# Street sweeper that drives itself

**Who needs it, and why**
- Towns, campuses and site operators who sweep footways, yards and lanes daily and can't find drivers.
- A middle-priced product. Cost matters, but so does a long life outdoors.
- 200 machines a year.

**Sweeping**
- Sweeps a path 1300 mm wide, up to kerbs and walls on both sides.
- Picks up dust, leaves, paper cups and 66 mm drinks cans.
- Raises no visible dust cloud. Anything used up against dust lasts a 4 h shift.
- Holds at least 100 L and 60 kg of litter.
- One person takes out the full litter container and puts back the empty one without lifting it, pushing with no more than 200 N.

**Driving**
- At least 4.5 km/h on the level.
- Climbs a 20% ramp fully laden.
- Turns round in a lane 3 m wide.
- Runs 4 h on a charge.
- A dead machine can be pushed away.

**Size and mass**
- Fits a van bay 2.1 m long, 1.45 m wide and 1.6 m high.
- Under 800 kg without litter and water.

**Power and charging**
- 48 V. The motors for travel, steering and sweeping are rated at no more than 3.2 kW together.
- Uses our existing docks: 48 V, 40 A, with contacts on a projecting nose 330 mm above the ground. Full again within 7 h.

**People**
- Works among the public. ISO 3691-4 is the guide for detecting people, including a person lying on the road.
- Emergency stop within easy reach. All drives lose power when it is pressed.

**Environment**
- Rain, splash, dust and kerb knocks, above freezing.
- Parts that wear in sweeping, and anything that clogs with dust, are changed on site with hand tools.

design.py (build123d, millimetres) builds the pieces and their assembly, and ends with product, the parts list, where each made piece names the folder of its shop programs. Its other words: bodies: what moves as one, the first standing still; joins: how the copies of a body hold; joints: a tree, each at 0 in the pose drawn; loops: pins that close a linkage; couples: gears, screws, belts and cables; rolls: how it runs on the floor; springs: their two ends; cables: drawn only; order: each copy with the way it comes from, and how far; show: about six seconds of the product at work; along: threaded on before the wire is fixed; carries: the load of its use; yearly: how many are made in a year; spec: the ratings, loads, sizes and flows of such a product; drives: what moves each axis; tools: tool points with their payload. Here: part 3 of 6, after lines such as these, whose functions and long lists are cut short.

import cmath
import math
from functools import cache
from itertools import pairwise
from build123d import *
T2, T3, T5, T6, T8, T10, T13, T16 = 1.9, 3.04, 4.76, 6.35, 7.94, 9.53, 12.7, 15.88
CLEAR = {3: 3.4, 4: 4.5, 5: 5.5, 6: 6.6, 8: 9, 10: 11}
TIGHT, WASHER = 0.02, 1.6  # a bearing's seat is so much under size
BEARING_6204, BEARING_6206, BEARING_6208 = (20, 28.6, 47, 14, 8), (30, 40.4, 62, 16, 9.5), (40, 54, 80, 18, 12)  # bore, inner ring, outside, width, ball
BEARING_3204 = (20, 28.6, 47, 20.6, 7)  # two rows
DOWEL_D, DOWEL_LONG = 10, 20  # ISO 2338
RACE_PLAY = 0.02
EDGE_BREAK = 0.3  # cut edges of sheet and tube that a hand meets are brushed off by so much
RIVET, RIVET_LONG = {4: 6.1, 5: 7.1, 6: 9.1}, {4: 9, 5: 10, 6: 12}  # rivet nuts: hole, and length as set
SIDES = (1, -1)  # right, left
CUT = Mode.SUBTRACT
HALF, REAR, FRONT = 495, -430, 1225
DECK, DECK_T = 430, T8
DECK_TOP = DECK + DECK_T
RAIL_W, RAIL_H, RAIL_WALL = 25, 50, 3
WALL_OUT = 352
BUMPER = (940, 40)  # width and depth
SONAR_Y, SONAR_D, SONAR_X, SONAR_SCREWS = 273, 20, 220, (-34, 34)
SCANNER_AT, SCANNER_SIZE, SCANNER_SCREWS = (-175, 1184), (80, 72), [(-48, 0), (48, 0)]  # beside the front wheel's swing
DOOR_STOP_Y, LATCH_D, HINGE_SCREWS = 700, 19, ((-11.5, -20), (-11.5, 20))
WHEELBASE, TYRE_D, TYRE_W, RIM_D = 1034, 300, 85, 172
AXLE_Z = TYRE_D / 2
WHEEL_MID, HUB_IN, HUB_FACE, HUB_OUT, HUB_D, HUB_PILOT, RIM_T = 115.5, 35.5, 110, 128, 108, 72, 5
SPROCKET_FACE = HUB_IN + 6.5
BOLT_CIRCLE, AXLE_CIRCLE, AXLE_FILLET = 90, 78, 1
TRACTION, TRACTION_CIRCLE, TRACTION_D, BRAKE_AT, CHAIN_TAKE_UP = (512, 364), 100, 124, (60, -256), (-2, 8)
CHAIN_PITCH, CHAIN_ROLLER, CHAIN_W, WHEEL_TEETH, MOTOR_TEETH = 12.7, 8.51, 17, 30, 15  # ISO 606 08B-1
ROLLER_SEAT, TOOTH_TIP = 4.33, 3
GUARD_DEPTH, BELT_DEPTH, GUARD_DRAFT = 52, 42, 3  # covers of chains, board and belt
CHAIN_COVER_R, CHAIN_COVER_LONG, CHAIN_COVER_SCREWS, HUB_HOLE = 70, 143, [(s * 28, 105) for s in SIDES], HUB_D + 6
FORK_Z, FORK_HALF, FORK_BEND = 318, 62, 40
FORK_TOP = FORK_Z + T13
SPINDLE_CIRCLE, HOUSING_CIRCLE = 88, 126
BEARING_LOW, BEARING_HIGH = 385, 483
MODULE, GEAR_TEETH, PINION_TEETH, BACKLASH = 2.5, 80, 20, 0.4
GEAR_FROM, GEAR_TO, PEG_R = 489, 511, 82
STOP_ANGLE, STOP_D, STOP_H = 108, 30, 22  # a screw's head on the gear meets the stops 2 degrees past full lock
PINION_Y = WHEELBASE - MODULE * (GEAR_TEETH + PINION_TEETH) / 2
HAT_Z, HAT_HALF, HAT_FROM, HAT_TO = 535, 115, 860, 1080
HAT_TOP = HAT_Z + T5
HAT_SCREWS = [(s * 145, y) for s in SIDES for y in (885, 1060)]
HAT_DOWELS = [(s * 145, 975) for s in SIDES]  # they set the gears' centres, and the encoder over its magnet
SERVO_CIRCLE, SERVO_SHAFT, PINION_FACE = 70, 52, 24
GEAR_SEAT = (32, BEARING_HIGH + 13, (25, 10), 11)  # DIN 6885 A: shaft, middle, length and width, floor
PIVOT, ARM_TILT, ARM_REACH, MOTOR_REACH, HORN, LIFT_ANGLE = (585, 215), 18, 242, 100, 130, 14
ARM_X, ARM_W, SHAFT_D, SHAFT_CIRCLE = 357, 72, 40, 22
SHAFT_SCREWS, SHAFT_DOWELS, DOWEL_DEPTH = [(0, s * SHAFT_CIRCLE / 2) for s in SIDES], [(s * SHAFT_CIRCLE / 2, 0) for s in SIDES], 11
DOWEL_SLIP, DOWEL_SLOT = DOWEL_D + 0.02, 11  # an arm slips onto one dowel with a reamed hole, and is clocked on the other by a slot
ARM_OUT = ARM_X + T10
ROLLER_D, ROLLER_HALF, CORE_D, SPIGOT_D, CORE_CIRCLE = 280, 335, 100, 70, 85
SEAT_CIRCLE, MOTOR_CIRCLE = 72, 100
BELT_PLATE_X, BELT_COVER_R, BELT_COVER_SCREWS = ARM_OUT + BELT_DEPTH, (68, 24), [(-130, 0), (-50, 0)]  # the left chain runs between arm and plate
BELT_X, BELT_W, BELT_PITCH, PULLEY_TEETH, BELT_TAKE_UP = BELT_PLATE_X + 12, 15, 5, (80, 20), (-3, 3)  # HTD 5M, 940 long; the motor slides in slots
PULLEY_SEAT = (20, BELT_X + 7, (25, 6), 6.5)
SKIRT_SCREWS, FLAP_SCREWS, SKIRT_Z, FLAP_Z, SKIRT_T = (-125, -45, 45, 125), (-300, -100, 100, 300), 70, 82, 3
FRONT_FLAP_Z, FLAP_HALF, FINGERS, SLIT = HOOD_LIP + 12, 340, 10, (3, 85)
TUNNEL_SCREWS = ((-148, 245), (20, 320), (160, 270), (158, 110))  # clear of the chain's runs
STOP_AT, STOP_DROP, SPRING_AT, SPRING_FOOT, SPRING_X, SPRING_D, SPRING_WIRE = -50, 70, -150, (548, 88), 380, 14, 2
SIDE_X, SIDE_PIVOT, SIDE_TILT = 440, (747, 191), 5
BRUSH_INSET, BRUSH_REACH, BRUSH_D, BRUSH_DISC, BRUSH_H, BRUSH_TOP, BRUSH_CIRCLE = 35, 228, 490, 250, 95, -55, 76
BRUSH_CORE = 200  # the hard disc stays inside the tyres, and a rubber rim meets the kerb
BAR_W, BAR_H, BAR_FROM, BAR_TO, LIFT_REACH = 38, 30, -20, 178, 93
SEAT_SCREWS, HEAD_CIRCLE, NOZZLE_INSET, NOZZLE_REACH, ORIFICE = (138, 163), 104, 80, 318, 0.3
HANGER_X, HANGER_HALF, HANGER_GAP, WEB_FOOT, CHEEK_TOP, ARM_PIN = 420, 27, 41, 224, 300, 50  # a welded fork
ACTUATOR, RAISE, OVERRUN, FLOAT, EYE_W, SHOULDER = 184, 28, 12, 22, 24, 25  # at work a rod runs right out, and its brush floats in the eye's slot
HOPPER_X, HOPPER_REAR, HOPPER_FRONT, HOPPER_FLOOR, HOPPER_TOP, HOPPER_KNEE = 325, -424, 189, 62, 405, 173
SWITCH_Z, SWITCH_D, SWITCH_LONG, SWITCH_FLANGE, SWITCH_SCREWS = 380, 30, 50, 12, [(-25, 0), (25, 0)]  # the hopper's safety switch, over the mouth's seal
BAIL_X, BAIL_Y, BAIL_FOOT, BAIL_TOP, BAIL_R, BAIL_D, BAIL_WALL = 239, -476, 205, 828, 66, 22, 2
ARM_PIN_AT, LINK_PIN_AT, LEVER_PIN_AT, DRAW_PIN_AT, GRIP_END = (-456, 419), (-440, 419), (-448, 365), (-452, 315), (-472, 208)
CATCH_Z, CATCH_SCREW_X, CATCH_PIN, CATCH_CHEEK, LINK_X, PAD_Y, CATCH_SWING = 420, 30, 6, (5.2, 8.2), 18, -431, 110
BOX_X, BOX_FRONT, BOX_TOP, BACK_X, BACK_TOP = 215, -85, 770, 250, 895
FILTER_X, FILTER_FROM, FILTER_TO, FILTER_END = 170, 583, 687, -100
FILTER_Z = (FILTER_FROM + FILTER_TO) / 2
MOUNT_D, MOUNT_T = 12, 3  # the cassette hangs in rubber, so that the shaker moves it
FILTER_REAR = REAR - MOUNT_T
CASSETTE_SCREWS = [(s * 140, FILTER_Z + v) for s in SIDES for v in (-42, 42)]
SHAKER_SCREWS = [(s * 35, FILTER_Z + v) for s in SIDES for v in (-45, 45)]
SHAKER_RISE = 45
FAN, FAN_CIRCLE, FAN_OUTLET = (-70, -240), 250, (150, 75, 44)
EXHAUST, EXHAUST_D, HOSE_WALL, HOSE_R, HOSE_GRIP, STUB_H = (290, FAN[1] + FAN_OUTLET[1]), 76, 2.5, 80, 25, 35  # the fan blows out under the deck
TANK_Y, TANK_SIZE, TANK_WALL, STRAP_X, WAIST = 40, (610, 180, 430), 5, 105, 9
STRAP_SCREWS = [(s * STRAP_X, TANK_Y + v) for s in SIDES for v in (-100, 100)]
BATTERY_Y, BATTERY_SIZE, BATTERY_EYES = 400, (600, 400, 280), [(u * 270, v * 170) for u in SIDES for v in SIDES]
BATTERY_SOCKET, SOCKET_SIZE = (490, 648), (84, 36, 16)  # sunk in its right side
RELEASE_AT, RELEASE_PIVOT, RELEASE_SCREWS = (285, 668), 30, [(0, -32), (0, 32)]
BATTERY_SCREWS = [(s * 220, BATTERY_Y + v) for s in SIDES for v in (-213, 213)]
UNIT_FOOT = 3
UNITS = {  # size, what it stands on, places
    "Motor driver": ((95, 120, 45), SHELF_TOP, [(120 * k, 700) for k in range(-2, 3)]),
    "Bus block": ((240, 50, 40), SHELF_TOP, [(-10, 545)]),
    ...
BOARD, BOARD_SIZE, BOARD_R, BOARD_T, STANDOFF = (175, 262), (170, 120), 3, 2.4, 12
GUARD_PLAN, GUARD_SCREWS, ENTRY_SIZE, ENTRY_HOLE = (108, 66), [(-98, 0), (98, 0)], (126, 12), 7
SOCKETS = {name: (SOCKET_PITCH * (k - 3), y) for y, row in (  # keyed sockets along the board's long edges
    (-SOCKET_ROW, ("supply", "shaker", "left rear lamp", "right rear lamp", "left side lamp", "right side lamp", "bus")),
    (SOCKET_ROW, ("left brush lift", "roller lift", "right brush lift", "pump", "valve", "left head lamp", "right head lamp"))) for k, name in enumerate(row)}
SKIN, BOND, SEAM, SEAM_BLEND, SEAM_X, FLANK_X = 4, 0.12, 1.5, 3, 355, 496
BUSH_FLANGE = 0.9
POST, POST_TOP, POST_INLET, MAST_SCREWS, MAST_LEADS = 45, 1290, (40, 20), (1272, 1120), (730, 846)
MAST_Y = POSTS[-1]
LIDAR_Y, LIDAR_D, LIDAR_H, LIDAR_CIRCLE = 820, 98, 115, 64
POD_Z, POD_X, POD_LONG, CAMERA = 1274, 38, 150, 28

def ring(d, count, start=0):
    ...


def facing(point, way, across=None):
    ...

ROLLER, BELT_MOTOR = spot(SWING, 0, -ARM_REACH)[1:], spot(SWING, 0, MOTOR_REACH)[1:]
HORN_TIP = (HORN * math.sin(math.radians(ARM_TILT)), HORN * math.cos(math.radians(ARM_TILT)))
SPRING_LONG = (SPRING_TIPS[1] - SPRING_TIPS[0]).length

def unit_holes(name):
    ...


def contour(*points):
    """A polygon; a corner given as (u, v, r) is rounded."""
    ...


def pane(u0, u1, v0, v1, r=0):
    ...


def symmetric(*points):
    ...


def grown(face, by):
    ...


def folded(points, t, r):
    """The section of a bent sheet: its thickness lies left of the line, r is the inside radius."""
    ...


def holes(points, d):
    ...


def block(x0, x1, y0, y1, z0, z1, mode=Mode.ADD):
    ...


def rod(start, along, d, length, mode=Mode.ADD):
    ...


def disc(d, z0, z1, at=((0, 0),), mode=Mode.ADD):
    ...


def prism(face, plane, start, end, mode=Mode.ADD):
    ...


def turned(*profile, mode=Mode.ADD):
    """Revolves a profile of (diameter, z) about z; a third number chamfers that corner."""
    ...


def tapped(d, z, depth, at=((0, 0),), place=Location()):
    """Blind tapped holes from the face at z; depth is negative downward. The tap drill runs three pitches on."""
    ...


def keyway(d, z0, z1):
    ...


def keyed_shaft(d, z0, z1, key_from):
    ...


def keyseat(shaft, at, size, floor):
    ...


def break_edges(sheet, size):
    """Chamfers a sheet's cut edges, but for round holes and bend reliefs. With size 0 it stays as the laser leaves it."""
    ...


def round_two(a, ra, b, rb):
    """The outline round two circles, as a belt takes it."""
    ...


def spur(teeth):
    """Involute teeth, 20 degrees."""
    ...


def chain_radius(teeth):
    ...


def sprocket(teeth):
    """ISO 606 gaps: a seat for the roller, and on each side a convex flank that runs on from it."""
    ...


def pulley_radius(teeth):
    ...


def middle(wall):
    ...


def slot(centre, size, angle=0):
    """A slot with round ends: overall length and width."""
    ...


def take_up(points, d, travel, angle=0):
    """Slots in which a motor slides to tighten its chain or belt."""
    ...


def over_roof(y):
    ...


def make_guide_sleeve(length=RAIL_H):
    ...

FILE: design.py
def make_spacer(bore, d, start, end):
    with BuildPart() as part:
        turned((bore, start, 0.3), (d, start, 0.3), (d, end, 0.3), (bore, end, 0.3))
    return part.part


def make_bearing_spacer():
    return make_spacer(30.3, 38, HUB_IN + BEARING_6206[3], HUB_OUT - BEARING_6206[3])


def make_end_washer(d=38, screw=10, thickness=T5):
    with BuildPart() as part:
        with BuildSketch():
            Circle(d / 2)
            Circle(CLEAR[screw] / 2, mode=CUT)
        extrude(amount=thickness)
    return part.part


def make_gear_washer():
    return make_end_washer(44)


def make_shaft_washer():  # under the hubs that hang on a gearbox's shaft
    return make_end_washer(28, 6, T3)


def make_wheel_sprocket():
    with BuildPart() as part:
        with BuildSketch(Plane.XY.offset(SPROCKET_FACE - T6)):
            add(sprocket(WHEEL_TEETH))
            holes([(0, 0)], HUB_PILOT + 0.3)
            holes(ring(BOLT_CIRCLE, 5), CLEAR[8])
        extrude(amount=T6)
    return part.part


def make_fork():
    with BuildPart() as part:
        prism(folded([(-WHEEL_MID, AXLE_Z - 58), (-WHEEL_MID, FORK_Z), (FORK_HALF, FORK_Z)], T13, FORK_BEND), Plane.XZ, -FORK_HALF, FORK_HALF)
        for (y, z), d in [((0, 0), 40.3), *((p, 8) for p in ring(AXLE_CIRCLE, 6, 30))]:
            rod((-WHEEL_MID, y, AXLE_Z + z), (-1, 0, 0), d, T13, CUT)
        disc(40.3, FORK_Z, FORK_TOP, mode=CUT)
        disc(8, FORK_Z, FORK_TOP, ring(SPINDLE_CIRCLE, 6), CUT)
    return part.part


def make_spindle():
    top = GEAR_TO - 1
    with BuildPart() as part:
        turned((0, FORK_TOP - 6), (40, FORK_TOP - 6, 1), (40, FORK_TOP), (110, FORK_TOP, 0.5), (110, FORK_TOP + 12, 1), (60, FORK_TOP + 12), (50, FORK_TOP + 20), (50, BEARING_LOW, 0.3), (40, BEARING_LOW),
               (40, BEARING_HIGH - 1, 1), (31.98, BEARING_HIGH - 1), (31.98, top, 1), (0, top))
        disc(CLEAR[8], FORK_TOP, FORK_TOP + 12, ring(SPINDLE_CIRCLE, 6), CUT)
        keyseat(*GEAR_SEAT)
        tapped(10, top, -22)
    return part.part


def make_spindle_spacer():
    return make_spacer(40.3, 48, BEARING_LOW + BEARING_6208[3], BEARING_HIGH - BEARING_6208[3])


def make_steering_housing():
    seat = BEARING_6208[2] - TIGHT
    with BuildPart() as part:
        turned((seat, BEARING_LOW, 1), (100, BEARING_LOW, 1), (100, DECK - 14), (150, DECK - 14, 1), (150, DECK, 0.5), (100, DECK), (100, BEARING_HIGH, 1), (seat, BEARING_HIGH, 1),
               (seat, BEARING_HIGH - 18), (72, BEARING_HIGH - 18), (72, BEARING_LOW + 18), (seat, BEARING_LOW + 18))
        disc(8, DECK - 14, DECK, ring(HOUSING_CIRCLE, 6), CUT)
    return part.part


def gear_blank(teeth):
    tip = MODULE * (teeth + 2)
    if teeth == GEAR_TEETH:
        return [(32, BEARING_HIGH, 0.5), (52, BEARING_HIGH, 0.5), (52, GEAR_FROM), (tip, GEAR_FROM), (tip, GEAR_TO), (32, GEAR_TO, 0.5)]
    return [(16, 0, 0.5), (tip, 0), (tip, PINION_FACE), (40, PINION_FACE), (40, 38, 0.5), (16, 38, 0.5)]


def make_steering_gear():
    with BuildPart() as part:
        turned(*gear_blank(GEAR_TEETH))
        prism(spur(GEAR_TEETH), Plane.XY, BEARING_HIGH, GEAR_TO, Mode.INTERSECT)
        keyway(32, BEARING_HIGH, GEAR_TO)
        disc(10, GEAR_FROM, GEAR_TO, [(0, PEG_R)], CUT)
    return part.part


def make_steering_pinion():
    with BuildPart() as part:
        turned(*gear_blank(PINION_TEETH))
        prism(spur(PINION_TEETH), Plane.XY, 0, 38, Mode.INTERSECT)
        keyway(16, 0, 38)
        rod((9, 0, 31), (1, 0, 0), 6, 12, CUT)
    return part.part


def steering_stops():
    return [(s * PEG_R * math.sin(math.radians(STOP_ANGLE)), WHEELBASE + PEG_R * math.cos(math.radians(STOP_ANGLE))) for s in SIDES]


def make_steering_stop():
    with BuildPart() as part:
        disc(STOP_D, 0, STOP_H)
    return part.part


def make_steering_hat():
    foot = HAT_SCREWS[0][0] + 14
    with BuildPart() as part:
        prism(folded([(-foot, DECK_TOP), (-HAT_HALF, DECK_TOP), (-HAT_HALF, HAT_Z), (HAT_HALF, HAT_Z), (HAT_HALF, DECK_TOP), (foot, DECK_TOP)], T5, 5.5), Plane.XZ, -HAT_TO, -HAT_FROM)
        disc(CLEAR[8], DECK_TOP, DECK_TOP + T5, HAT_SCREWS, CUT)
        disc(DOWEL_D, DECK_TOP, DECK_TOP + T5, HAT_DOWELS, CUT)
        disc(50.1, HAT_Z, HAT_TOP, [(0, PINION_Y)], CUT)
        disc(CLEAR[6], HAT_Z, HAT_TOP, [(x, PINION_Y + y) for x, y in ring(SERVO_CIRCLE, 4, 45)], CUT)
        disc(24.3, HAT_Z, HAT_TOP, [(0, WHEELBASE)], CUT)
        disc(5, HAT_Z, HAT_TOP, [(s * 28, WHEELBASE) for s in SIDES], CUT)
    return part.part


# ======== Roller and its lift
def make_roller_hub(driven=False):
    """The idle hub is screwed to the brush. The driven one stays on the machine and turns the brush by two pegs."""
    end = BELT_X + 22 if driven else ARM_X + 14
    with BuildPart() as part:
        turned((0, ROLLER_HALF - 25), (SPIGOT_D - 0.3, ROLLER_HALF - 25, 2), (SPIGOT_D - 0.3, ROLLER_HALF), (CORE_D + 4, ROLLER_HALF, 0.5), (CORE_D + 4, ROLLER_HALF + 8, 0.5), (27, ROLLER_HALF + 8),
               (27, ARM_X, 0.3), (20, ARM_X), (20, end, 1), (0, end))
        if driven:
            disc(8, ROLLER_HALF, ROLLER_HALF + 8, ring(CORE_CIRCLE, 2, 90), CUT)
            keyseat(*PULLEY_SEAT)
        else:
            disc(CLEAR[6], ROLLER_HALF, ROLLER_HALF + 8, ring(CORE_CIRCLE, 4, 45), CUT)
    return part.part


def make_drive_hub():
    return make_roller_hub(True)


def make_bearing_seat(bearing=BEARING_6204):
    seat, floor, face = bearing[2] - TIGHT, ARM_X + bearing[3], ARM_X + 17
    boss = [(56, face), (56, floor + 3, 0.5)] if floor + 3 > face else []
    with BuildPart() as part:
        turned((seat, ARM_X, 0.5), (58, ARM_X, 0.5), (58, ARM_OUT), (86, ARM_OUT, 0.5), (86, face, 0.5), *boss, (40, floor + 3, 0.5), (40, floor), (seat, floor))
        disc(CLEAR[6], ARM_OUT, face, ring(SEAT_CIRCLE, 4, 45), CUT)
    return part.part


def make_drive_seat():  # its two rows of balls take the belt's overhung pull
    return make_bearing_seat(BEARING_3204)


def make_pulley_spacer():
    return make_spacer(20.3, 27, ARM_X + BEARING_3204[3], BELT_X - BELT_W / 2 - 1)


def roller_arm_plate(side):
    """The right arm has the horn for the actuator, the left one carries the motor."""
    with BuildPart() as part:
        with BuildSketch(Plane.YZ):
            add(slot((-ARM_REACH / 2, 0), (ARM_REACH + ARM_W, ARM_W)))
            with Locations((-ARM_REACH, 0)):
                Circle(44)
            if side > 0:
                add(round_two((0, 0), 26, HORN_TIP, 15))
                holes([HORN_TIP], 8)
                holes([(SPRING_AT, 0)], 6)
            else:
                add(round_two((0, 0), ARM_W / 2, (MOTOR_REACH, 0), 66))
                take_up([(MOTOR_REACH, 0)], 50.3, BELT_TAKE_UP)
                take_up([(MOTOR_REACH + u, v) for u, v in ring(MOTOR_CIRCLE, 4, 45 - ARM_TILT)], 7, BELT_TAKE_UP)
                holes(BELT_COVER_SCREWS, 6)
            holes([(-ARM_REACH, 0)], 58.4)
            holes([(u - ARM_REACH, v) for u, v in ring(SEAT_CIRCLE, 4, 45)], 6)
            holes(SHAFT_SCREWS, CLEAR[8])
        extrude(amount=T10)
    return part.part


def make_roller_arm(side=1):
    with BuildPart() as part:
        add(roller_arm_plate(side))
        break_edges(part.part, EDGE_BREAK)
        rod((0, *SHAFT_DOWELS[0]), (1, 0, 0), DOWEL_SLIP, T10, CUT)
        prism(slot(SHAFT_DOWELS[1], (DOWEL_SLOT, DOWEL_SLIP)), Plane.YZ, 0, T10, CUT)
    return part.part


def make_cross_shaft():
    with BuildPart() as part:
        rod((-ARM_X, 0, 0), (1, 0, 0), SHAFT_D, 2 * ARM_X)
        for s in SIDES:
            for y, z in SHAFT_SCREWS:
                tapped(8, 0, -18, place=facing((s * ARM_X, y, z), (s, 0, 0)))
            for y, z in SHAFT_DOWELS:  # both pairs lie in one plane, so that the arms do
                rod((s * ARM_X, y, z), (-s, 0, 0), DOWEL_D, DOWEL_DEPTH + 3, CUT)
                with Locations(facing((s * (ARM_X - DOWEL_DEPTH - 3), y, z), (-s, 0, 0))):
                    Cone(DOWEL_D / 2, 0, 0.3 * DOWEL_D, align=(Align.CENTER, Align.CENTER, Align.MIN), mode=CUT)
    return part.part


def make_shaft_bush():
    with BuildPart() as part:
        turned((SHAFT_D + 0.2, WALL_OUT - 16, 0.5), (48, WALL_OUT - 16, 1), (48, WALL_OUT), (56, WALL_OUT), (56, ARM_X - 0.5, 0.5), (SHAFT_D + 0.2, ARM_X - 0.5, 0.5))
    return part.part


def make_tunnel_door(edge=EDGE_BREAK):
    y = ROLLER[0]
    with BuildPart() as part:
        with BuildSketch(Plane.YZ):
            add(contour((y - 160, SKIRT_Z - 10), (y + 170, SKIRT_Z - 10), (y + 172, 290, 15), (y + 100, 290, 10), (y + 75, 330, 15), (y - 110, 330, 40), (y - 160, 262, 20)))
            add(slot((y - 3, ROLLER[1] + 22), (114, 38), 101), mode=CUT)
            holes([(y + u, z) for u, z in TUNNEL_SCREWS], CLEAR[6])
            holes([(y + u, SKIRT_Z) for u in SKIRT_SCREWS], RIVET[6])
        extrude(amount=T3)
        break_edges(part.part, edge)
    return part.part


def make_skirt(screws=SKIRT_SCREWS, half=160, drop=SKIRT_Z - 2):
    """Rubber; x along it, y up from the line of its screws."""
    with BuildPart() as part:
        with BuildSketch():
            add(pane(-half, half, -drop, 10, 3))
            holes([(u, 0) for u in screws], 7)
        extrude(amount=SKIRT_T)
    return part.part


def make_clamp_strip(screws=SKIRT_SCREWS, half=155, edge=EDGE_BREAK):
    with BuildPart() as part:
        with BuildSketch():
            add(pane(-half, half, -10, 10, 4))
            holes([(u, 0) for u in screws], CLEAR[6])
        extrude(amount=T3)
        break_edges(part.part, edge)
    return part.part


def make_flap():
    return make_skirt(FLAP_SCREWS, FLAP_HALF, FLAP_Z - 6)


def make_front_flap():
    """Slit into fingers, which fold back singly over leaves, cups and cans."""
    drop, (width, length) = FRONT_FLAP_Z - 6, SLIT
    with BuildPart() as part:
        add(make_skirt(FLAP_SCREWS, FLAP_HALF, drop))
        for k in range(1, FINGERS):
            x = FLAP_HALF * (2 * k / FINGERS - 1)
            block(x - width / 2, x + width / 2, -drop, length - drop, 0, SKIRT_T, CUT)
    return part.part


def make_flap_strip(edge=EDGE_BREAK):
    return make_clamp_strip(FLAP_SCREWS, 330, edge)


def make_arm_spring():
    with BuildPart() as part:
        disc(SPRING_D, 0, SPRING_LONG)
        disc(SPRING_D - 2 * SPRING_WIRE, 0, SPRING_LONG, mode=CUT)
        for z in (5.5, SPRING_LONG - 5.5):  # the hooks' eyes
            rod((0, -SPRING_D, z), (0, 1, 0), 9, 2 * SPRING_D, CUT)
    return part.part


# ======== Covers of chains and belt
def cover_body(plan, wall, depth=GUARD_DEPTH):
    """A drafted tub, drawn in by wall; plan is the inside of its floor. It runs on below the rim, which is at z = 0."""
    top, foot = depth + SKIN - wall, -15
    rims = [Pos(0, 0, z) * grown(plan, SKIN - wall + (depth - z) * math.tan(math.radians(GUARD_DRAFT))).outer_wire() for z in (foot, top)]
    tub = Solid.make_loft(rims, True)
    return tub.fillet(3 + SKIN - wall, tub.faces().sort_by(Axis.Z)[-1].edges())


def chain_plan():
    return slot((0, CHAIN_COVER_LONG / 2 + 10), (CHAIN_COVER_LONG + 20 + 2 * CHAIN_COVER_R, 2 * CHAIN_COVER_R), 90)


def belt_plan():
    return round_two((-ARM_REACH, 0), BELT_COVER_R[0], (MOTOR_REACH, 0), BELT_COVER_R[1])


def make_chain_cover():
    with BuildPart() as part:
        add(cover_body(chain_plan(), 0))
        add(cover_body(chain_plan(), SKIN), mode=CUT)
        block(-100, 100, -100, CHAIN_COVER_LONG, 0.5, 100, Mode.INTERSECT)
        disc(HUB_HOLE, 0, 100, mode=CUT)
        disc(7, 0, 100, CHAIN_COVER_SCREWS, CUT)
    return part.part


def make_belt_cover():
    with BuildPart() as part:
        add(cover_body(belt_plan(), 0, BELT_DEPTH))
        add(cover_body(belt_plan(), SKIN, BELT_DEPTH), mode=CUT)
        block(-400, 200, -100, 100, 0.5, 100, Mode.INTERSECT)
        disc(7, 0, 100, BELT_COVER_SCREWS, CUT)
    return part.part


def make_belt_plate(edge=EDGE_BREAK):
    with BuildPart() as part:
        with BuildSketch():
            add(grown(belt_plan(), SKIN + 2.5))
            holes([(-ARM_REACH, 0)], 30)
            take_up([(MOTOR_REACH, 0)], 22, BELT_TAKE_UP)
            holes(BELT_COVER_SCREWS, CLEAR[6])
        extrude(amount=T2)
        break_edges(part.part, edge)
    return part.part


def make_cover_sleeve():
    return make_guide_sleeve(GUARD_DEPTH)


def make_plate_sleeve():
    return make_guide_sleeve(BELT_DEPTH)


# ======== Side brush arms
def hanger_outline(*top):
    foot = SIDE_PIVOT[1] - 22
    return symmetric((HANGER_HALF, foot, 18), *top)


def make_arm_hanger():
    with BuildPart() as part:
        with BuildSketch(Plane.YZ):
            add(hanger_outline((HANGER_HALF, 365, 40), (HANGER_HALF + 18, DECK)))
            holes([(0, SIDE_PIVOT[1])], 10)
        extrude(amount=T13)
    return part.part


def make_hanger_web():
    with BuildPart() as part:
        with BuildSketch(Plane.XZ):
            add(pane(0, HANGER_GAP, WEB_FOOT, DECK))
        extrude(amount=T13 / 2, both=True)
    return part.part


def make_hanger_cheek():  # it ends below the door's cam
    with BuildPart() as part:
        with BuildSketch(Plane.YZ):
            add(hanger_outline((HANGER_HALF, WEB_FOOT, 40), (12, CHEEK_TOP, 4)))
            holes([(0, SIDE_PIVOT[1])], 12)
        extrude(amount=T8)
    return part.part


def make_brush_arm():
    with BuildPart() as part:
        block(-BAR_W / 2, BAR_W / 2, BAR_FROM, BAR_TO, -BAR_H / 2, BAR_H / 2)
        rod((-BAR_W / 2, 0, 0), (1, 0, 0), 14, BAR_W, CUT)
        rod((-BAR_W / 2, LIFT_REACH, 0), (1, 0, 0), 8, BAR_W, CUT)
        tapped(8, -BAR_H / 2, 16, [(0, y) for y in SEAT_SCREWS])
    return part.part


def make_motor_seat():
    """Drawn for the right side, and turned over for the left."""
    with BuildPart() as part:
        with BuildSketch(Plane.XY.offset(-T6 / 2)):
            add(contour((16, 123, 5), (11, 276, 8), (12 - NOZZLE_INSET, NOZZLE_REACH + 14, 8), (-14 - NOZZLE_INSET, NOZZLE_REACH + 14, 8), (-81, 180, 8), (-BAR_W / 2, 123, 5)))
            holes([(-BRUSH_INSET, BRUSH_REACH)], 34.3)
            holes([(x - BRUSH_INSET, BRUSH_REACH + y) for x, y in ring(HEAD_CIRCLE, 4, 45)], CLEAR[6])
            holes([(0, y) for y in SEAT_SCREWS], CLEAR[8])
            holes([(-NOZZLE_INSET, NOZZLE_REACH)], 10)
        extrude(amount=T6)
    return part.part


def make_brush_flange():
    with BuildPart() as part:
        turned((15, BRUSH_TOP, 0.5), (96, BRUSH_TOP, 0.5), (96, BRUSH_TOP + 8, 0.5), (36, BRUSH_TOP + 8), (36, BRUSH_TOP + 22, 0.5), (15, BRUSH_TOP + 22, 0.5))
        keyway(15, BRUSH_TOP, BRUSH_TOP + 22)
        rod((9, 0, BRUSH_TOP + 15), (1, 0, 0), 6, 10, CUT)
        disc(8, BRUSH_TOP, BRUSH_TOP + 8, ring(BRUSH_CIRCLE, 3, 60), CUT)
    return part.part


# ======== Bought parts
@cache
def make_screw(name):
    kind, size = name.split()
    d, length = (float(v) for v in size.lstrip("M").split("x"))
    with BuildPart() as part:
        turned((0, 0), (d, 0), (d, -length, 0.6), (0, -length))
        if kind == "ISO4017":
            with BuildSketch():
                RegularPolygon(6.5, 6, major_radius=False)
            extrude(amount=5.3)
            return part.part
        if kind == "ISO4762":
            head = {3: 5.5, 4: 7, 5: 8.5, 6: 10, 8: 13, 10: 16}[d]
            turned((0, 0), (head, 0), (head, d, d / 10), (0, d))
            top, key = d, {3: 2.5, 4: 3, 5: 4, 6: 5, 8: 6, 10: 8}[d]
        elif kind == "ISO4026":
            top, key = 0, d / 2
        else:
            head, top, key = {4: (7.6, 2.2, 2.5), 4.2: (8, 3.4, 2.5), 5: (9.5, 2.75, 3), 6: (10.5, 3.3, 4), 8: (14, 4.4, 5), 10: (17.5, 5.5, 6)}[d]
            turned((0, 0), (head, 0), (head, 0.15 * top), (0.9 * head, 0.45 * top), (0.7 * head, 0.8 * top), (0.45 * head, top), (0, top))
        with BuildSketch(Plane.XY.offset(top)):
            RegularPolygon(key / 2, 6, major_radius=False)
        extrude(amount=-0.5 * d, mode=CUT)
    return part.part


def make_shoulder_screw(d=10, length=SHOULDER):  # ISO 7379
    thread = 13 if d == 10 else 16
    with BuildPart() as part:
        turned((0, 7), (d + 6, 7, 0.8), (d + 6, 0), (d - 0.04, 0), (d - 0.04, -length), (d - 2, -length), (d - 2, -length - thread, 0.6), (0, -length - thread))
        with BuildSketch(Plane.XY.offset(7)):
            RegularPolygon(d / 4, 6, major_radius=False)
        extrude(amount=-4, mode=CUT)
    return part.part


def make_nut(d, flats, height):
    with BuildPart() as part:
        with BuildSketch():
            RegularPolygon(flats / 2, 6, major_radius=False)
            Circle(d / 2, mode=CUT)
        extrude(amount=height)
    return part.part


def make_lock_nut():  # ISO 7040 M10
    with BuildPart() as part:
        add(make_nut(10, 16, 8.4))
        turned((10, 8.4), (15, 8.4), (12.8, 11.4), (10, 11.4))
    return part.part


def make_ring(bore, d, height, edge=0.5):
    """Washers and magnets."""
    with BuildPart() as part:
        turned((bore, 0, edge) if bore else (0, 0), (d, 0, edge), (d, height, edge), (bore, height, edge) if bore else (0, height))
    return part.part


def make_spring_pin():  # 8.5 across until it is driven in
    with BuildPart() as part:
        turned((5, 0), (8 + TIGHT, 0, 1), (8 + TIGHT, 20, 1), (5, 20))
        block(0, 5, -0.3, 0.3, 0, 20, CUT)
    return part.part


def ball_rows(width, ball):
    return [(0, 0, width / 2 + s * 0.6 * ball) for s in (SIDES if width > 2.5 * ball else (0,))]


def make_inner_ring(bore, split, d, width, ball):  # ISO 15 ball bearing
    """A bearing's inner ring with its balls."""
    with BuildPart() as part:
        turned((bore, 0, 1), (split, 0, 0.3), (split, width, 0.3), (bore, width, 1))
        with Locations(*ball_rows(width, ball)):
            Torus((bore + d) / 4, ball / 2)
    return part.part


def make_outer_ring(bore, split, d, width, ball):  # ISO 15 ball bearing
    """A bearing's outer ring with its raceway and seals."""
    with BuildPart() as part:
        turned((split, 0, 0.3), (d, 0, 0.3), (d, width, 0.3), (split, width, 0.3))
        with Locations(*ball_rows(width, ball)):
            Torus((bore + d) / 4, ball / 2 + RACE_PLAY, mode=CUT)
    return part.part


def make_grommet(hole, bore, wall):
    with BuildPart() as part:
        turned((bore, -2), (hole - 1, -2), (hole + 2, 0), (hole, 0), (hole, wall), (hole + 5, wall), (hole + 5, wall + 2, 1), (bore, wall + 2, 0.5))
    return part.part


def make_cable_entry():
    with BuildPart() as part:
        for by, z0, z1 in ((1, -2, 0), (0, 0, SKIN + 0.1), (3, SKIN + 0.1, SKIN + 3)):
            prism(slot((0, 0), [v + 2 * by for v in ENTRY_SIZE]), Plane.XY, z0, z1)
        disc(ENTRY_HOLE, -2, SKIN + 3, [(x, 0) for x, y in SOCKETS.values() if y > 0], CUT)
    return part.part

def make_rivet_nut(d):  # its small head lies flush; the bulge that setting raises behind the wall is left out
    with BuildPart() as part:
        turned((d + 0.4, 0), (RIVET[d], 0), (RIVET[d], -RIVET_LONG[d], 0.3), (d, -RIVET_LONG[d]), (d, -RIVET_LONG[d] + d + 1), (d + 0.4, -RIVET_LONG[d] + d + 1))
    return part.part


def make_filter_mount():
    with BuildPart() as part:
        turned((CLEAR[6], 0.1 - T8 / 2), (MOUNT_D, 0.1 - T8 / 2, 0.5), (MOUNT_D, 0), (20, 0), (20, MOUNT_T, 0.5), (CLEAR[6], MOUNT_T))
    return part.part


def make_mast_boot():
    level = over_roof(MAST_Y)[1]
    with BuildPart() as part:
        disc(POST + 9, level - 20, level + 22, [(0, MAST_Y)])
        disc(POST - 2.5, level - 20, level + 22, [(0, MAST_Y)], CUT)  # stretched over the post
        add(middle(-BOND), mode=CUT)
    return part.part


def make_tube_plug():
    bore = BAIL_D - 2 * BAIL_WALL
    with BuildPart() as part:
        turned((0, -4), (BAIL_D, -4, 2), (BAIL_D, 0), (bore + 0.08, 0), (bore + 0.08, 12, 1), (bore - 4, 12), (bore - 4, 0), (0, 0))
    return part.part


def make_standoff():
    with BuildPart() as part:
        disc(4.2, 0, STANDOFF)
        disc(3, 0, STANDOFF, mode=CUT)
    return part.part


def make_key(width, height, length):
    with BuildPart() as part:
        prism(slot((0, 0), (length - 0.04, width - 0.04)), Plane((0, 0, 0), (0, 0, 1), (1, 0, 0)), 0, height)
    return part.part


def make_arm_bush():
    with BuildPart() as part:
        turned((12.04, BUSH_FLANGE), (20, BUSH_FLANGE), (20, 0), (14.05, 0), (14.05, -12, 0.3), (12.04, -12))
    return part.part


def make_tyre():
    r, z0, z1 = TYRE_D / 2, WHEEL_MID - TYRE_W / 2, WHEEL_MID + TYRE_W / 2
    with BuildPart() as part:
        revolve(Plane.XZ * contour((RIM_D / 2, z0 + 6), (RIM_D / 2 + 14, z0, 15), (r, z0, 16), (r, z1, 16), (RIM_D / 2 + 14, z1, 15), (RIM_D / 2, z1 - 6)), Axis.Z)
        for z in (-14, 14):  # tread grooves
            turned((TYRE_D - 8, WHEEL_MID + z - 2), (TYRE_D + 2, WHEEL_MID + z - 3), (TYRE_D + 2, WHEEL_MID + z + 3), (TYRE_D - 8, WHEEL_MID + z + 2), mode=CUT)
        for d in (216, 256):  # rings on the side wall
            turned((d - 5, z1 + 1), (d - 2, z1 - 1.5), (d + 2, z1 - 1.5), (d + 5, z1 + 1), mode=CUT)
    return part.part


def make_rim():
    z0, z1 = WHEEL_MID - TYRE_W / 2 + 5, WHEEL_MID + TYRE_W / 2 - 4
    with BuildPart() as part:
        turned((HUB_PILOT + 0.3, HUB_FACE, 0.5), (112, HUB_FACE), (RIM_D - 10, HUB_FACE + 12), (RIM_D - 10, z0), (RIM_D, z0), (RIM_D, z1), (RIM_D - 10, z1), (RIM_D - 22, HUB_FACE + 26),
               (RIM_D - 26, HUB_FACE + 14), (110, HUB_FACE + RIM_T), (HUB_PILOT + 0.3, HUB_FACE + RIM_T))
        disc(CLEAR[10], HUB_FACE, HUB_FACE + RIM_T, ring(BOLT_CIRCLE, 5), CUT)
    return part.part


def make_hub_cap():
    d, z = BEARING_6206[2], HUB_OUT + 6
    with BuildPart() as part:
        turned((d - 3, z - 5), (d + 0.15, z - 5, 0.4), (d + 0.15, z), (d + 4, z), (d + 4, z + 2), (d, z + 2), (d - 2, z + 13, 5), (0, z + 13), (0, z + 11), (d - 5, z + 11, 5))
    return part.part


def make_traction_motor():  # gearbox, motor, brake and encoder
    d, (reach, brake) = TRACTION_D, BRAKE_AT
    with BuildPart() as part:
        turned((0, 5), (60, 5, 0.5), (60, 0), (d, 0), (d, -14), (d - 8, -14), (d - 8, -105), (d, -105), (d, -118), (d - 6, -118), (d - 6, -228), (d, -228), (d, -238),
               (96, -238), (96, -274, 2), (58, -274), (58, -295, 2), (0, -295))
        for z in range(-220, -124, 12):
            disc(d, z, z + 4)
        block(-6, 6, -reach, reach, brake - 6, brake + 6)  # the yoke that lifts the brake
        disc(24.1, -60, 5, mode=CUT)
        disc(8, -14, 0, ring(TRACTION_CIRCLE, 4), CUT)
    return part.part


def make_release_base():
    with BuildPart() as part:
        prism(pane(-15, 15, -40, 40, 4), Plane.XY, 0, UNIT_FOOT)
        for s in SIDES:
            prism(contour((-22, 0), (22, 0), (22, 20), (8, RELEASE_PIVOT + 10, 8), (-10, RELEASE_PIVOT + 10, 8)), Plane.YZ, s * 5.2, s * 12)
        rod((-12, 0, RELEASE_PIVOT), (1, 0, 0), 8, 24)
        disc(CLEAR[6], 0, UNIT_FOOT, RELEASE_SCREWS, CUT)
    return part.part


def make_release_lever():
    with BuildPart() as part:
        prism(round_two((0, RELEASE_PIVOT), 12, (0, 100), 7), Plane.YZ, -5, 5)
        disc(20, 95, 190)
        rod((-5, 0, RELEASE_PIVOT), (1, 0, 0), 8.1, 10, CUT)
    return part.part


def make_output(d, inside, length, key_from, end_screw=False):
    """A motor's or gearbox's keyed shaft."""
    with BuildPart() as part:
        keyed_shaft(d, 0.5 - inside, length, key_from)
        if end_screw:
            disc(6, length - 16, length, mode=CUT)
    return part.part


def make_motor_sprocket():
    with BuildPart() as part:
        prism(sprocket(MOTOR_TEETH), Plane.XY, -T6 / 2, T6 / 2)
        disc(46, -24, 0)
        disc(24, -24, T6, mode=CUT)
        keyway(24, -24, T6)
        rod((14, 0, -16), (1, 0, 0), 6, 10, CUT)
    return part.part


def make_chain():  # its links are drawn as one band
    def band(by):
        return round_two((0, AXLE_Z), chain_radius(WHEEL_TEETH) + by, TRACTION, chain_radius(MOTOR_TEETH) + by)

    with BuildPart() as part:
        prism(band(5.9), Plane.YZ, -CHAIN_W / 2, CHAIN_W / 2)
        prism(band(TOOTH_TIP), Plane.YZ, -3.9, 3.9, CUT)
        prism(band(-5.9), Plane.YZ, -CHAIN_W / 2, CHAIN_W / 2, CUT)
    return part.part


def make_servo():
    with BuildPart() as part:
        turned((0, 4), (50, 4, 0.5), (50, 0), (84, 0), (84, -14), (76, -14), (76, -80), (0, -80))
        prism(pane(-31, 31, -31, 31, 6), Plane.XY, -170, -80)
        disc(54, -192, -170)
        disc(16.1, -40, 4, mode=CUT)
        disc(6, -12, 0, ring(SERVO_CIRCLE, 4, 45), CUT)
    return part.part


def make_encoder():
    with BuildPart() as part:
        prism(slot((0, 0), (70, 18)), Plane.XY, 0, UNIT_FOOT)
        disc(40, 0, 24)
        disc(24, -8, 0)
        disc(CLEAR[5], 0, UNIT_FOOT, ring(56, 2), CUT)
    return part.part


def make_roller_motor():
    z = ARM_X
    with BuildPart() as part:
        turned((0, z + 4), (50, z + 4, 0.5), (50, z), (118, z), (118, z - 12), (104, z - 12), (104, z - 185), (110, z - 185), (110, z - 200, 3), (0, z - 200))
        for k in range(12):
            disc(110, z - 24 - 13 * k, z - 29 - 13 * k)
        disc(16.1, z - 60, z + 4, mode=CUT)
        disc(6, z - 12, z, ring(MOTOR_CIRCLE, 4, 45), CUT)
    return part.part


def make_pulley(teeth, bore, hub):
    r, half = pulley_radius(teeth), BELT_W / 2 + 1
    with BuildPart() as part:
        with BuildSketch(Plane.XY.offset(-half)):
            Circle(r)
            holes(ring(2 * r - 1, teeth), 3.1)
            if teeth > 50:
                holes(ring(r + 18, 6, 30), 26)
        extrude(amount=2 * half)
        for s in SIDES if teeth < 50 else ():
            disc(2 * r + 8, s * half, s * (half + 1))
        disc(hub, half, 22)
        disc(bore, -half - 1, 22, mode=CUT)
        keyway(bore, -half - 1, 22)
        rod((bore / 2 + 1, 0, 15.5), (1, 0, 0), 6, hub / 2, CUT)
    return part.part


def make_belt():  # drawn without its teeth
    def band(by):
        return round_two((-ARM_REACH, 0), pulley_radius(PULLEY_TEETH[0]) + by, (MOTOR_REACH, 0), pulley_radius(PULLEY_TEETH[1]) + by)

    with BuildPart() as part:
        prism(band(1.8), Plane.YZ, -BELT_W / 2, BELT_W / 2)
        prism(band(0), Plane.YZ, -BELT_W / 2, BELT_W / 2, CUT)
    return part.part


def make_roller_brush():
    r, rows, tufts = ROLLER_D / 2, 8, 18
    step = 2 * ROLLER_HALF / tufts
    with BuildPart() as part:
        disc(CORE_D, -ROLLER_HALF, ROLLER_HALF)
        tuft = Solid.extrude(contour((CORE_D / 2 - 2, -4), (r - 0.6, -12), (r - 0.6, 12), (CORE_D / 2 - 2, 4)), (0, 0, step - 4))
        add([Pos(0, 0, k * step + 2 - ROLLER_HALF) * Rot(0, 0, 360 * row / rows + 5 * abs(k - (tufts - 1) / 2)) * tuft for row in range(rows) for k in range(tufts)])
        disc(SPIGOT_D, -ROLLER_HALF, ROLLER_HALF, mode=CUT)
        disc(6, ROLLER_HALF, ROLLER_HALF - 15, ring(CORE_CIRCLE, 4, 45), CUT)
        disc(8.3, -ROLLER_HALF, 15 - ROLLER_HALF, ring(CORE_CIRCLE, 2, 90), CUT)
    return part.part


def make_side_brush():
    def tufts(r, depth, z):
        return Wire.make_polygon([(x * (r - depth * (k % 3 == 2)), y * (r - depth * (k % 3 == 2)), z) for k, (x, y) in enumerate(ring(2, 144))])

    top, foot = BRUSH_TOP, BRUSH_TOP - BRUSH_H
    with BuildPart() as part:
        add(Solid.make_loft([tufts(BRUSH_DISC / 2 - 4, 3.5, top - 14), tufts(BRUSH_D / 2, 7, foot)], True))
        turned((0, top - 14), (BRUSH_CORE - 24, top - 14), (BRUSH_D - 90, foot), (0, foot), mode=CUT)
        turned((36, top), (BRUSH_CORE, top), (BRUSH_CORE, top - 16), (36, top - 16))
        disc(CLEAR[8], top - 16, top, ring(BRUSH_CIRCLE, 3, 60), CUT)
    return part.part


def make_brush_rim():
    with BuildPart() as part:
        turned((BRUSH_CORE, BRUSH_TOP), (BRUSH_DISC - 12, BRUSH_TOP), (BRUSH_DISC, BRUSH_TOP - 8), (BRUSH_DISC, BRUSH_TOP - 14), (BRUSH_CORE, BRUSH_TOP - 14))
    return part.part


def make_brush_motor():
    z = -BAR_H / 2
    with BuildPart() as part:
        prism(pane(-45, 45, -45, 45, 6), Plane.XY, z, z + 62)
        turned((0, z + 62), (84, z + 62), (84, z + 140, 4), (0, z + 140))
        disc(34, z - 5, z)
        disc(15.1, z - 5, z + 40, mode=CUT)
        disc(6, z, z + 14, ring(HEAD_CIRCLE, 4, 45), CUT)
    return part.part


def make_actuator():
    with BuildPart() as part:
        prism(round_two((0, 0), 10, (0, -18), 11), Plane.YZ, -EYE_W / 2, EYE_W / 2)
        prism(slot((0, -20), (76, 36), 90), Plane.XY, -48, -18)
        disc(30, -118, -48)
        disc(34, -112, -48, [(0, -40)])
        disc(18.2, -118, -52, mode=CUT)
        rod((-EYE_W, 0, 0), (1, 0, 0), 10.05, 2 * EYE_W, CUT)
    return part.part


def make_actuator_rod():
    with BuildPart() as part:
        disc(18, 18 - ACTUATOR, -52 - RAISE)
        prism(slot((0, FLOAT / 2 - ACTUATOR), (FLOAT + 24, 22), 90), Plane.YZ, -EYE_W / 2, EYE_W / 2)
        prism(slot((0, FLOAT / 2 - ACTUATOR), (FLOAT + 10.05, 10.05), 90), Plane.YZ, -EYE_W, EYE_W, CUT)
    return part.part


def make_nozzle():
    with BuildPart() as part:
        with BuildSketch():
            RegularPolygon(7, 6, major_radius=False)
        extrude(amount=-16)
        disc(10, 0, 8)
        disc(7, 8, 22)
        rod((0, 0, -10), (0, 1, -0.25), 8, 18)
        disc(4, -10, 22, mode=CUT)
        rod((0, 0, -10), (0, 1, -0.25), 1.5, 17, CUT)
        rod((0, 0, -10), (0, 1, -0.25), ORIFICE, 18, CUT)
    return part.part


def catch_pin(at, half, bore=False):
    rod((-half, *at), (1, 0, 0), CATCH_PIN + 0.1 * bore, 2 * half, CUT if bore else Mode.ADD)


def make_catch_base():
    with BuildPart() as part:
        block(-CATCH_SCREW_X - 8, CATCH_SCREW_X + 8, REAR - 3, REAR, CATCH_Z - 9, CATCH_Z + 12)
        for s in SIDES:
            prism(round_two(ARM_PIN_AT, 7.5, (REAR - 8, LINK_PIN_AT[1]), 8), Plane.YZ, *(s * x for x in CATCH_CHEEK))
            rod((s * CATCH_SCREW_X, REAR, CATCH_Z), (0, -1, 0), CLEAR[6], 3, CUT)
        catch_pin(ARM_PIN_AT, CATCH_CHEEK[1])
        catch_pin(LINK_PIN_AT, CATCH_CHEEK[1], True)
    return part.part


def make_catch_arm():
    (y, z), nose, tail = ARM_PIN_AT, LEVER_PIN_AT[1], DRAW_PIN_AT[0] + CATCH_PIN / 2
    with BuildPart() as part:
        prism(contour((y - 7, z + 7, 6), (y + 7, z + 7, 6), (y + 8, z - 20), (PAD_Y, nose + 10), (PAD_Y, nose - 10), (tail + 9, nose - 25), (tail + 9, DRAW_PIN_AT[1] - 7, 3),
                      (tail, DRAW_PIN_AT[1] - 7, 2), (tail, nose - 25), (y, nose - 5), (y - 7, z - 20)), Plane.YZ, -5, 5)
        catch_pin(ARM_PIN_AT, 5, True)
        catch_pin(LEVER_PIN_AT, 5, True)
    return part.part


def make_catch_pad():
    with BuildPart() as part:
        rod((0, PAD_Y, LEVER_PIN_AT[1]), (0, 1, 0), 20, HOPPER_REAR - PAD_Y + 1)
    return part.part


def make_catch_link():
    top, foot = (Vector(0, *at) for at in (LINK_PIN_AT, DRAW_PIN_AT))
    with BuildPart() as part:
        for at in (LINK_PIN_AT, DRAW_PIN_AT):
            catch_pin(at, LINK_X)
            for s in SIDES:
                rod((s * (CATCH_CHEEK[1] + 0.2), *at), (s, 0, 0), 11, LINK_X + 4 - CATCH_CHEEK[1])
        for s in SIDES:
            rod(top + (s * LINK_X, 0, 0), foot - top, CATCH_PIN, (foot - top).length)
    return part.part


def make_catch_lever():
    neck, end = Vector(0, DRAW_PIN_AT[0] - 2, DRAW_PIN_AT[1] - 22), Vector(0, *GRIP_END)
    with BuildPart() as part:
        for s in SIDES:
            prism(round_two(LEVER_PIN_AT, 7, (neck.Y, neck.Z), 8), Plane.YZ, *(s * x for x in CATCH_CHEEK))
        rod(neck - (CATCH_CHEEK[1], 0, 0), (1, 0, 0), 14, 2 * CATCH_CHEEK[1])
        rod(neck, end - neck, 10, 40)
        rod(end, neck - end, 17, 55)
        catch_pin(LEVER_PIN_AT, CATCH_CHEEK[1])
        catch_pin(DRAW_PIN_AT, CATCH_CHEEK[1], True)
    return part.part


def make_hinge_leaf(fixed=True):
    with BuildPart() as part:
        for z0, z1 in ((-30, -15.1), (15.1, 30)) if fixed else ((-15, 15),):
            disc(10, z0, z1)
            block(-5, -2.5, 0, -6 if fixed else 6, z0, z1)
        block(-5, -2.5, *((-17, -5.5) if fixed else (5.5, 18)), -30, 30)
        disc(5 if fixed else 5.1, -30, 30, mode=Mode.ADD if fixed else CUT)
        for y, z in HINGE_SCREWS if fixed else ():
            rod((-5, y, z), (1, 0, 0), CLEAR[4], 3, CUT)
    return part.part


def make_latch_body(grip):
    with BuildPart() as part:
        turned((10.1, 0.1 - grip), (LATCH_D, 0.1 - grip, 0.4), (LATCH_D, 0), (25, 0), (25, 3, 1.5), (10.1, 3))
    return part.part


def make_latch_spindle(grip, wing):
    with BuildPart() as part:
        disc(10, -grip, 4)
        disc(22 if wing else 14, 3.1, 12 if wing else 4.5)
        if wing:
            prism(slot((0, 0), (52, 9)), Plane.XY, 8, 24)
        else:
            block(-4, 4, -0.8, 0.8, 0, 5, CUT)
        block(-3.5, 3.5, -3.5, 3.5, -grip - 2.9, -grip)
        disc(5, -grip - 3, 5 - grip, mode=CUT)
    return part.part


def make_filter():
    with BuildPart() as part:
        block(-FILTER_X, FILTER_X, FILTER_REAR, FILTER_END, FILTER_FROM, FILTER_TO)
        chamfer(part.edges().filter_by(Axis.X).group_by(Axis.Y)[-1], 6)  # leads in between the gaskets
        block(20 - FILTER_X, FILTER_X - 20, REAR + 25, FILTER_END - 20, FILTER_FROM, FILTER_TO, CUT)
        pleats = [(10 * k - 150, FILTER_Z + (45 if k % 2 else -45)) for k in range(31)]
        prism(contour(*((x, z + 4) for x, z in pleats), *((x, z - 4) for x, z in reversed(pleats))), Plane.XZ, 20 - FILTER_END, -REAR - 25)
        for x, z in CASSETTE_SCREWS:
            rod((x, FILTER_REAR, z), (0, 1, 0), 6, 12, CUT)
    return part.part


def make_shaker():
    with BuildPart() as part:
        turned((0, -80), (60, -80, 4), (60, -45), (66, -45), (66, 45), (60, 45), (60, 80, 4), (0, 80))
        block(SHAKER_RISE - 5, SHAKER_RISE, -55, 55, -45, 45)
        block(25, SHAKER_RISE, -20, 20, -40, 40)
        disc(10.1, -80, 80, mode=CUT)
        for s in SIDES:
            disc(54, s * 52, s * 76, mode=CUT)
        for x, z in SHAKER_SCREWS:
            rod((SHAKER_RISE, z - FILTER_Z, x), (-1, 0, 0), CLEAR[6], 5, CUT)
    return part.part


def make_shaker_rotor():
    with BuildPart() as part:
        for s in SIDES:
            disc(50, s * 52.2, s * 70)
        block(-30, -6, -30, 30, -80, 80, CUT)
        disc(10, -74, 74)
    return part.part


def make_fan_housing():
    with BuildPart() as part:
        disc(FAN_CIRCLE + 20, 0, 4)
        for wall, mode in ((0, Mode.ADD), (3, CUT)):
            disc(220 - 2 * wall, 4, 84 - wall, [(0, 6)], mode)
            rod((0, *FAN_OUTLET[1:]), (1, 0, 0), EXHAUST_D - 2 * wall, FAN_OUTLET[0], mode)
        turned((0, 84), (92, 84), (92, 150, 5), (0, 150))
        disc(120, 0, 4, mode=CUT)
        disc(14.1, 80, 130, mode=CUT)
        disc(CLEAR[6], 0, 4, ring(FAN_CIRCLE, 4), CUT)
    return part.part


def make_impeller():
    with BuildPart() as part:
        disc(190, 74, 77)
        for k in range(9):
            prism(Rot(0, 0, 40 * k) * contour((58, 0), (80, 43), (82, 42), (60, -1)), Plane.XY, 8, 75)
        disc(14, 74, 129.5)
    return part.part


def hose_line():
    """(x, z) from the fan's spigot to the stub on the deck."""
    z = BOX_TOP + T3 + FAN_OUTLET[2]
    return [(FAN[0] + FAN_OUTLET[0] - HOSE_GRIP, z), (EXHAUST[0], z), (EXHAUST[0], DECK_TOP + STUB_H - HOSE_GRIP)]


def make_exhaust_hose():
    with BuildPart() as part:
        with BuildLine(Plane.XZ):
            FilletPolyline(*hose_line(), radius=HOSE_R)
        with BuildSketch(Plane.XY.offset(hose_line()[-1][1])):
            with Locations((EXHAUST[0], 0)):
                Circle(EXHAUST_D / 2 + HOSE_WALL)
                Circle(EXHAUST_D / 2, mode=CUT)
        sweep()
    return part.part


def make_hose_clip():
    d = EXHAUST_D + 2 * HOSE_WALL - 0.8
    with BuildPart() as part:
        disc(d + 1.6, -6, 6)
        block(-10, 10, d / 2 - 2, d / 2 + 10, -6, 6)
        disc(d, -6, 6, mode=CUT)
    return part.part


def make_battery():
    width, length, height = BATTERY_SIZE
    with BuildPart() as part:
        prism(pane(-width / 2, width / 2, -length / 2, length / 2, 8), Plane.XY, 0, height - 20)
        prism(pane(-width / 2, width / 2, -length / 2, length / 2, 8), Plane.XY, height - 18, height)
        block(5 - width / 2, width / 2 - 5, 5 - length / 2, length / 2 - 5, 0, height)
        block(-240, 240, -length / 2 - 25, length / 2 + 25, 0, 8)
        disc(CLEAR[8], 0, 8, [(x, y - BATTERY_Y) for x, y in BATTERY_SCREWS], CUT)
        disc(8, height - 14, height, BATTERY_EYES, CUT)
        long, high, deep = SOCKET_SIZE
        prism(slot((BATTERY_SOCKET[0] - BATTERY_Y, BATTERY_SOCKET[1] - DECK_TOP), (long, high)), Plane.YZ, width / 2 - deep, width / 2, CUT)
    return part.part


def make_tank_strap():
    y, z = TANK_SIZE[1] / 2 - WAIST, TANK_SIZE[2]
    with BuildPart() as part:
        prism(folded([(-y - 28, 0), (-y, 0), (-y, z), (y, z), (y, 0), (y + 28, 0)], 2, 3), Plane.YZ, -14, 14)
        disc(CLEAR[6], 0, 2, [(0, v - TANK_Y) for _, v in STRAP_SCREWS[:2]], CUT)
    return part.part


def make_tank_inlet():
    with BuildPart() as part:
        turned((19, -10), (25, -10, 1), (25, 0), (42, 0), (42, 4), (25, 4), (25, 28, 1), (19, 28))
    return part.part


def make_tank_outlet():
    with BuildPart() as part:
        turned((0, -14), (16, -14, 1), (16, 0), (26, 0), (26, 3), (18, 3), (18, 24), (0, 24))
        rod((0, 0, 15), (1, 0, 0), 10, 28)
        disc(7, -14, 18, mode=CUT)
        rod((0, 0, 15), (1, 0, 0), 6, 28, CUT)
    return part.part


def make_filler():
    with BuildPart() as part:
        turned((0, 16), (66, 16, 3), (66, 4), (80, 4, 2), (80, 0), (40, 0), (40, -14), (25, -22), (25, -45), (19, -45), (19, 0), (0, 0))
        block(-26, 26, -4, 4, 16, 21)
    return part.part


def make_unit(name):
    width, length, height = UNITS[name][0]
    with BuildPart() as part:
        prism(pane(-width / 2, width / 2, -length / 2 - 16, length / 2 + 16, 4), Plane.XY, 0, UNIT_FOOT)
        if name == "Water pump":
            rod((-20, 0, height - 34), (1, 0, 0), 68, width / 2 + 20)
            block(-width / 2, -20, -length / 2, length / 2, 0, height)
            block(0, 60, -20, 20, 0, 20)
        elif name in ("Contactor", "Water valve", "Isolator"):
            block(-width / 2, width / 2, -length / 2, length / 2, 0, height - 28)
            disc(min(width, length) - 18, 0, height)
        else:
            prism(pane(-width / 2, width / 2, -length / 2, length / 2, 3), Plane.XY, 0, height)
        if name.split()[0] in ("Motor", "Converter", "Computer"):  # cooling fins
            for x in range(10 - width // 2, width // 2 - 10, 10):
                block(x, x + 5, 22 - length / 2, length / 2 - 22, height - 10, height, CUT)
        disc(CLEAR[5], 0, UNIT_FOOT, unit_holes(name), CUT)
    return part.part


def make_lidar():
    with BuildPart() as part:
        turned((0, 0), (86, 0), (86, 13), (LIDAR_D, 13, 1), (LIDAR_D, 24), (LIDAR_D - 2, 24), (LIDAR_D - 2, LIDAR_H - 14), (LIDAR_D, LIDAR_H - 14), (LIDAR_D, LIDAR_H, 4), (0, LIDAR_H))
        disc(5, 0, 10, ring(LIDAR_CIRCLE, 3, 270), CUT)
    return part.part


def make_scanner():
    x, y = (v / 2 for v in SCANNER_SIZE)
    with BuildPart() as part:
        prism(pane(-x - 15, x + 15, -y, y, 6), Plane.XY, 0, UNIT_FOOT)
        prism(pane(-x, x, -y, y, 6), Plane.XY, 0, 50)
        turned((0, 50), (60, 50), (68, 84), (68, 90, 2), (0, 90))
        disc(CLEAR[5], 0, UNIT_FOOT, SCANNER_SCREWS, CUT)
    return part.part


def make_side_sonar():  # its flange lies behind the rail
    with BuildPart() as part:
        turned((0, -RAIL_W), (SONAR_D - 0.1, -RAIL_W), (SONAR_D - 0.1, 2, 1), (14, 2), (14, 1), (0, 1))
        prism(slot((0, 0), (84, 24), 90), Plane.XY, -RAIL_W - 6, -RAIL_W)
        disc(4, -RAIL_W - 6, -RAIL_W, [(0, y) for y in SONAR_SCREWS], CUT)
    return part.part


def make_door_switch():  # it senses the shut door's sheet
    with BuildPart() as part:
        block(-11, 11, -11, 20, 0, 4)
        block(-11, 11, 17, 50, 1.5 - T6, 9)
        disc(CLEAR[6], 0, 4, mode=CUT)
    return part.part


def make_hopper_switch():  # its nose looks through the mouth plate at the clamped hopper's front wall
    with BuildPart() as part:
        turned((0, -SWITCH_LONG), (SWITCH_D, -SWITCH_LONG, 1), (SWITCH_D, T3 + 2, 1), (0, T3 + 2))
        prism(slot((0, 0), (66, 36)), Plane.XY, -SWITCH_FLANGE, 0)
        disc(4, -SWITCH_FLANGE, 0, SWITCH_SCREWS, CUT)
    return part.part


def make_bumper():
    half, depth = BUMPER[0] / 2, BUMPER[1]
    with BuildPart() as part:
        prism(symmetric((half, 0), (half, depth, 25)), Plane.XY, -RAIL_H / 2, RAIL_H / 2)
    return part.part


def make_camera():
    with BuildPart() as part:
        block(-CAMERA / 2, CAMERA / 2, -CAMERA / 2, CAMERA / 2, 0, 30)
        turned((0, 30), (22, 30), (22, 40, 1), (14, 40), (0, 38))
    return part.part


def make_antenna():
    with BuildPart() as part:
        turned((0, 0), (40, 0), (40, 36, 5), (0, 36))
    return part.part


def make_panel_part(d, depth, head, height):
    """Buttons, key switch and ultrasonic sensors: a barrel behind the panel, a head in front."""
    with BuildPart() as part:
        turned((0, -depth), (d, -depth, 0.5), (d, 0), (head, 0), (head, height, height / 3), (head - 8, height), (head - 8, height - 0.8), (0, height - 0.8))
    return part.part
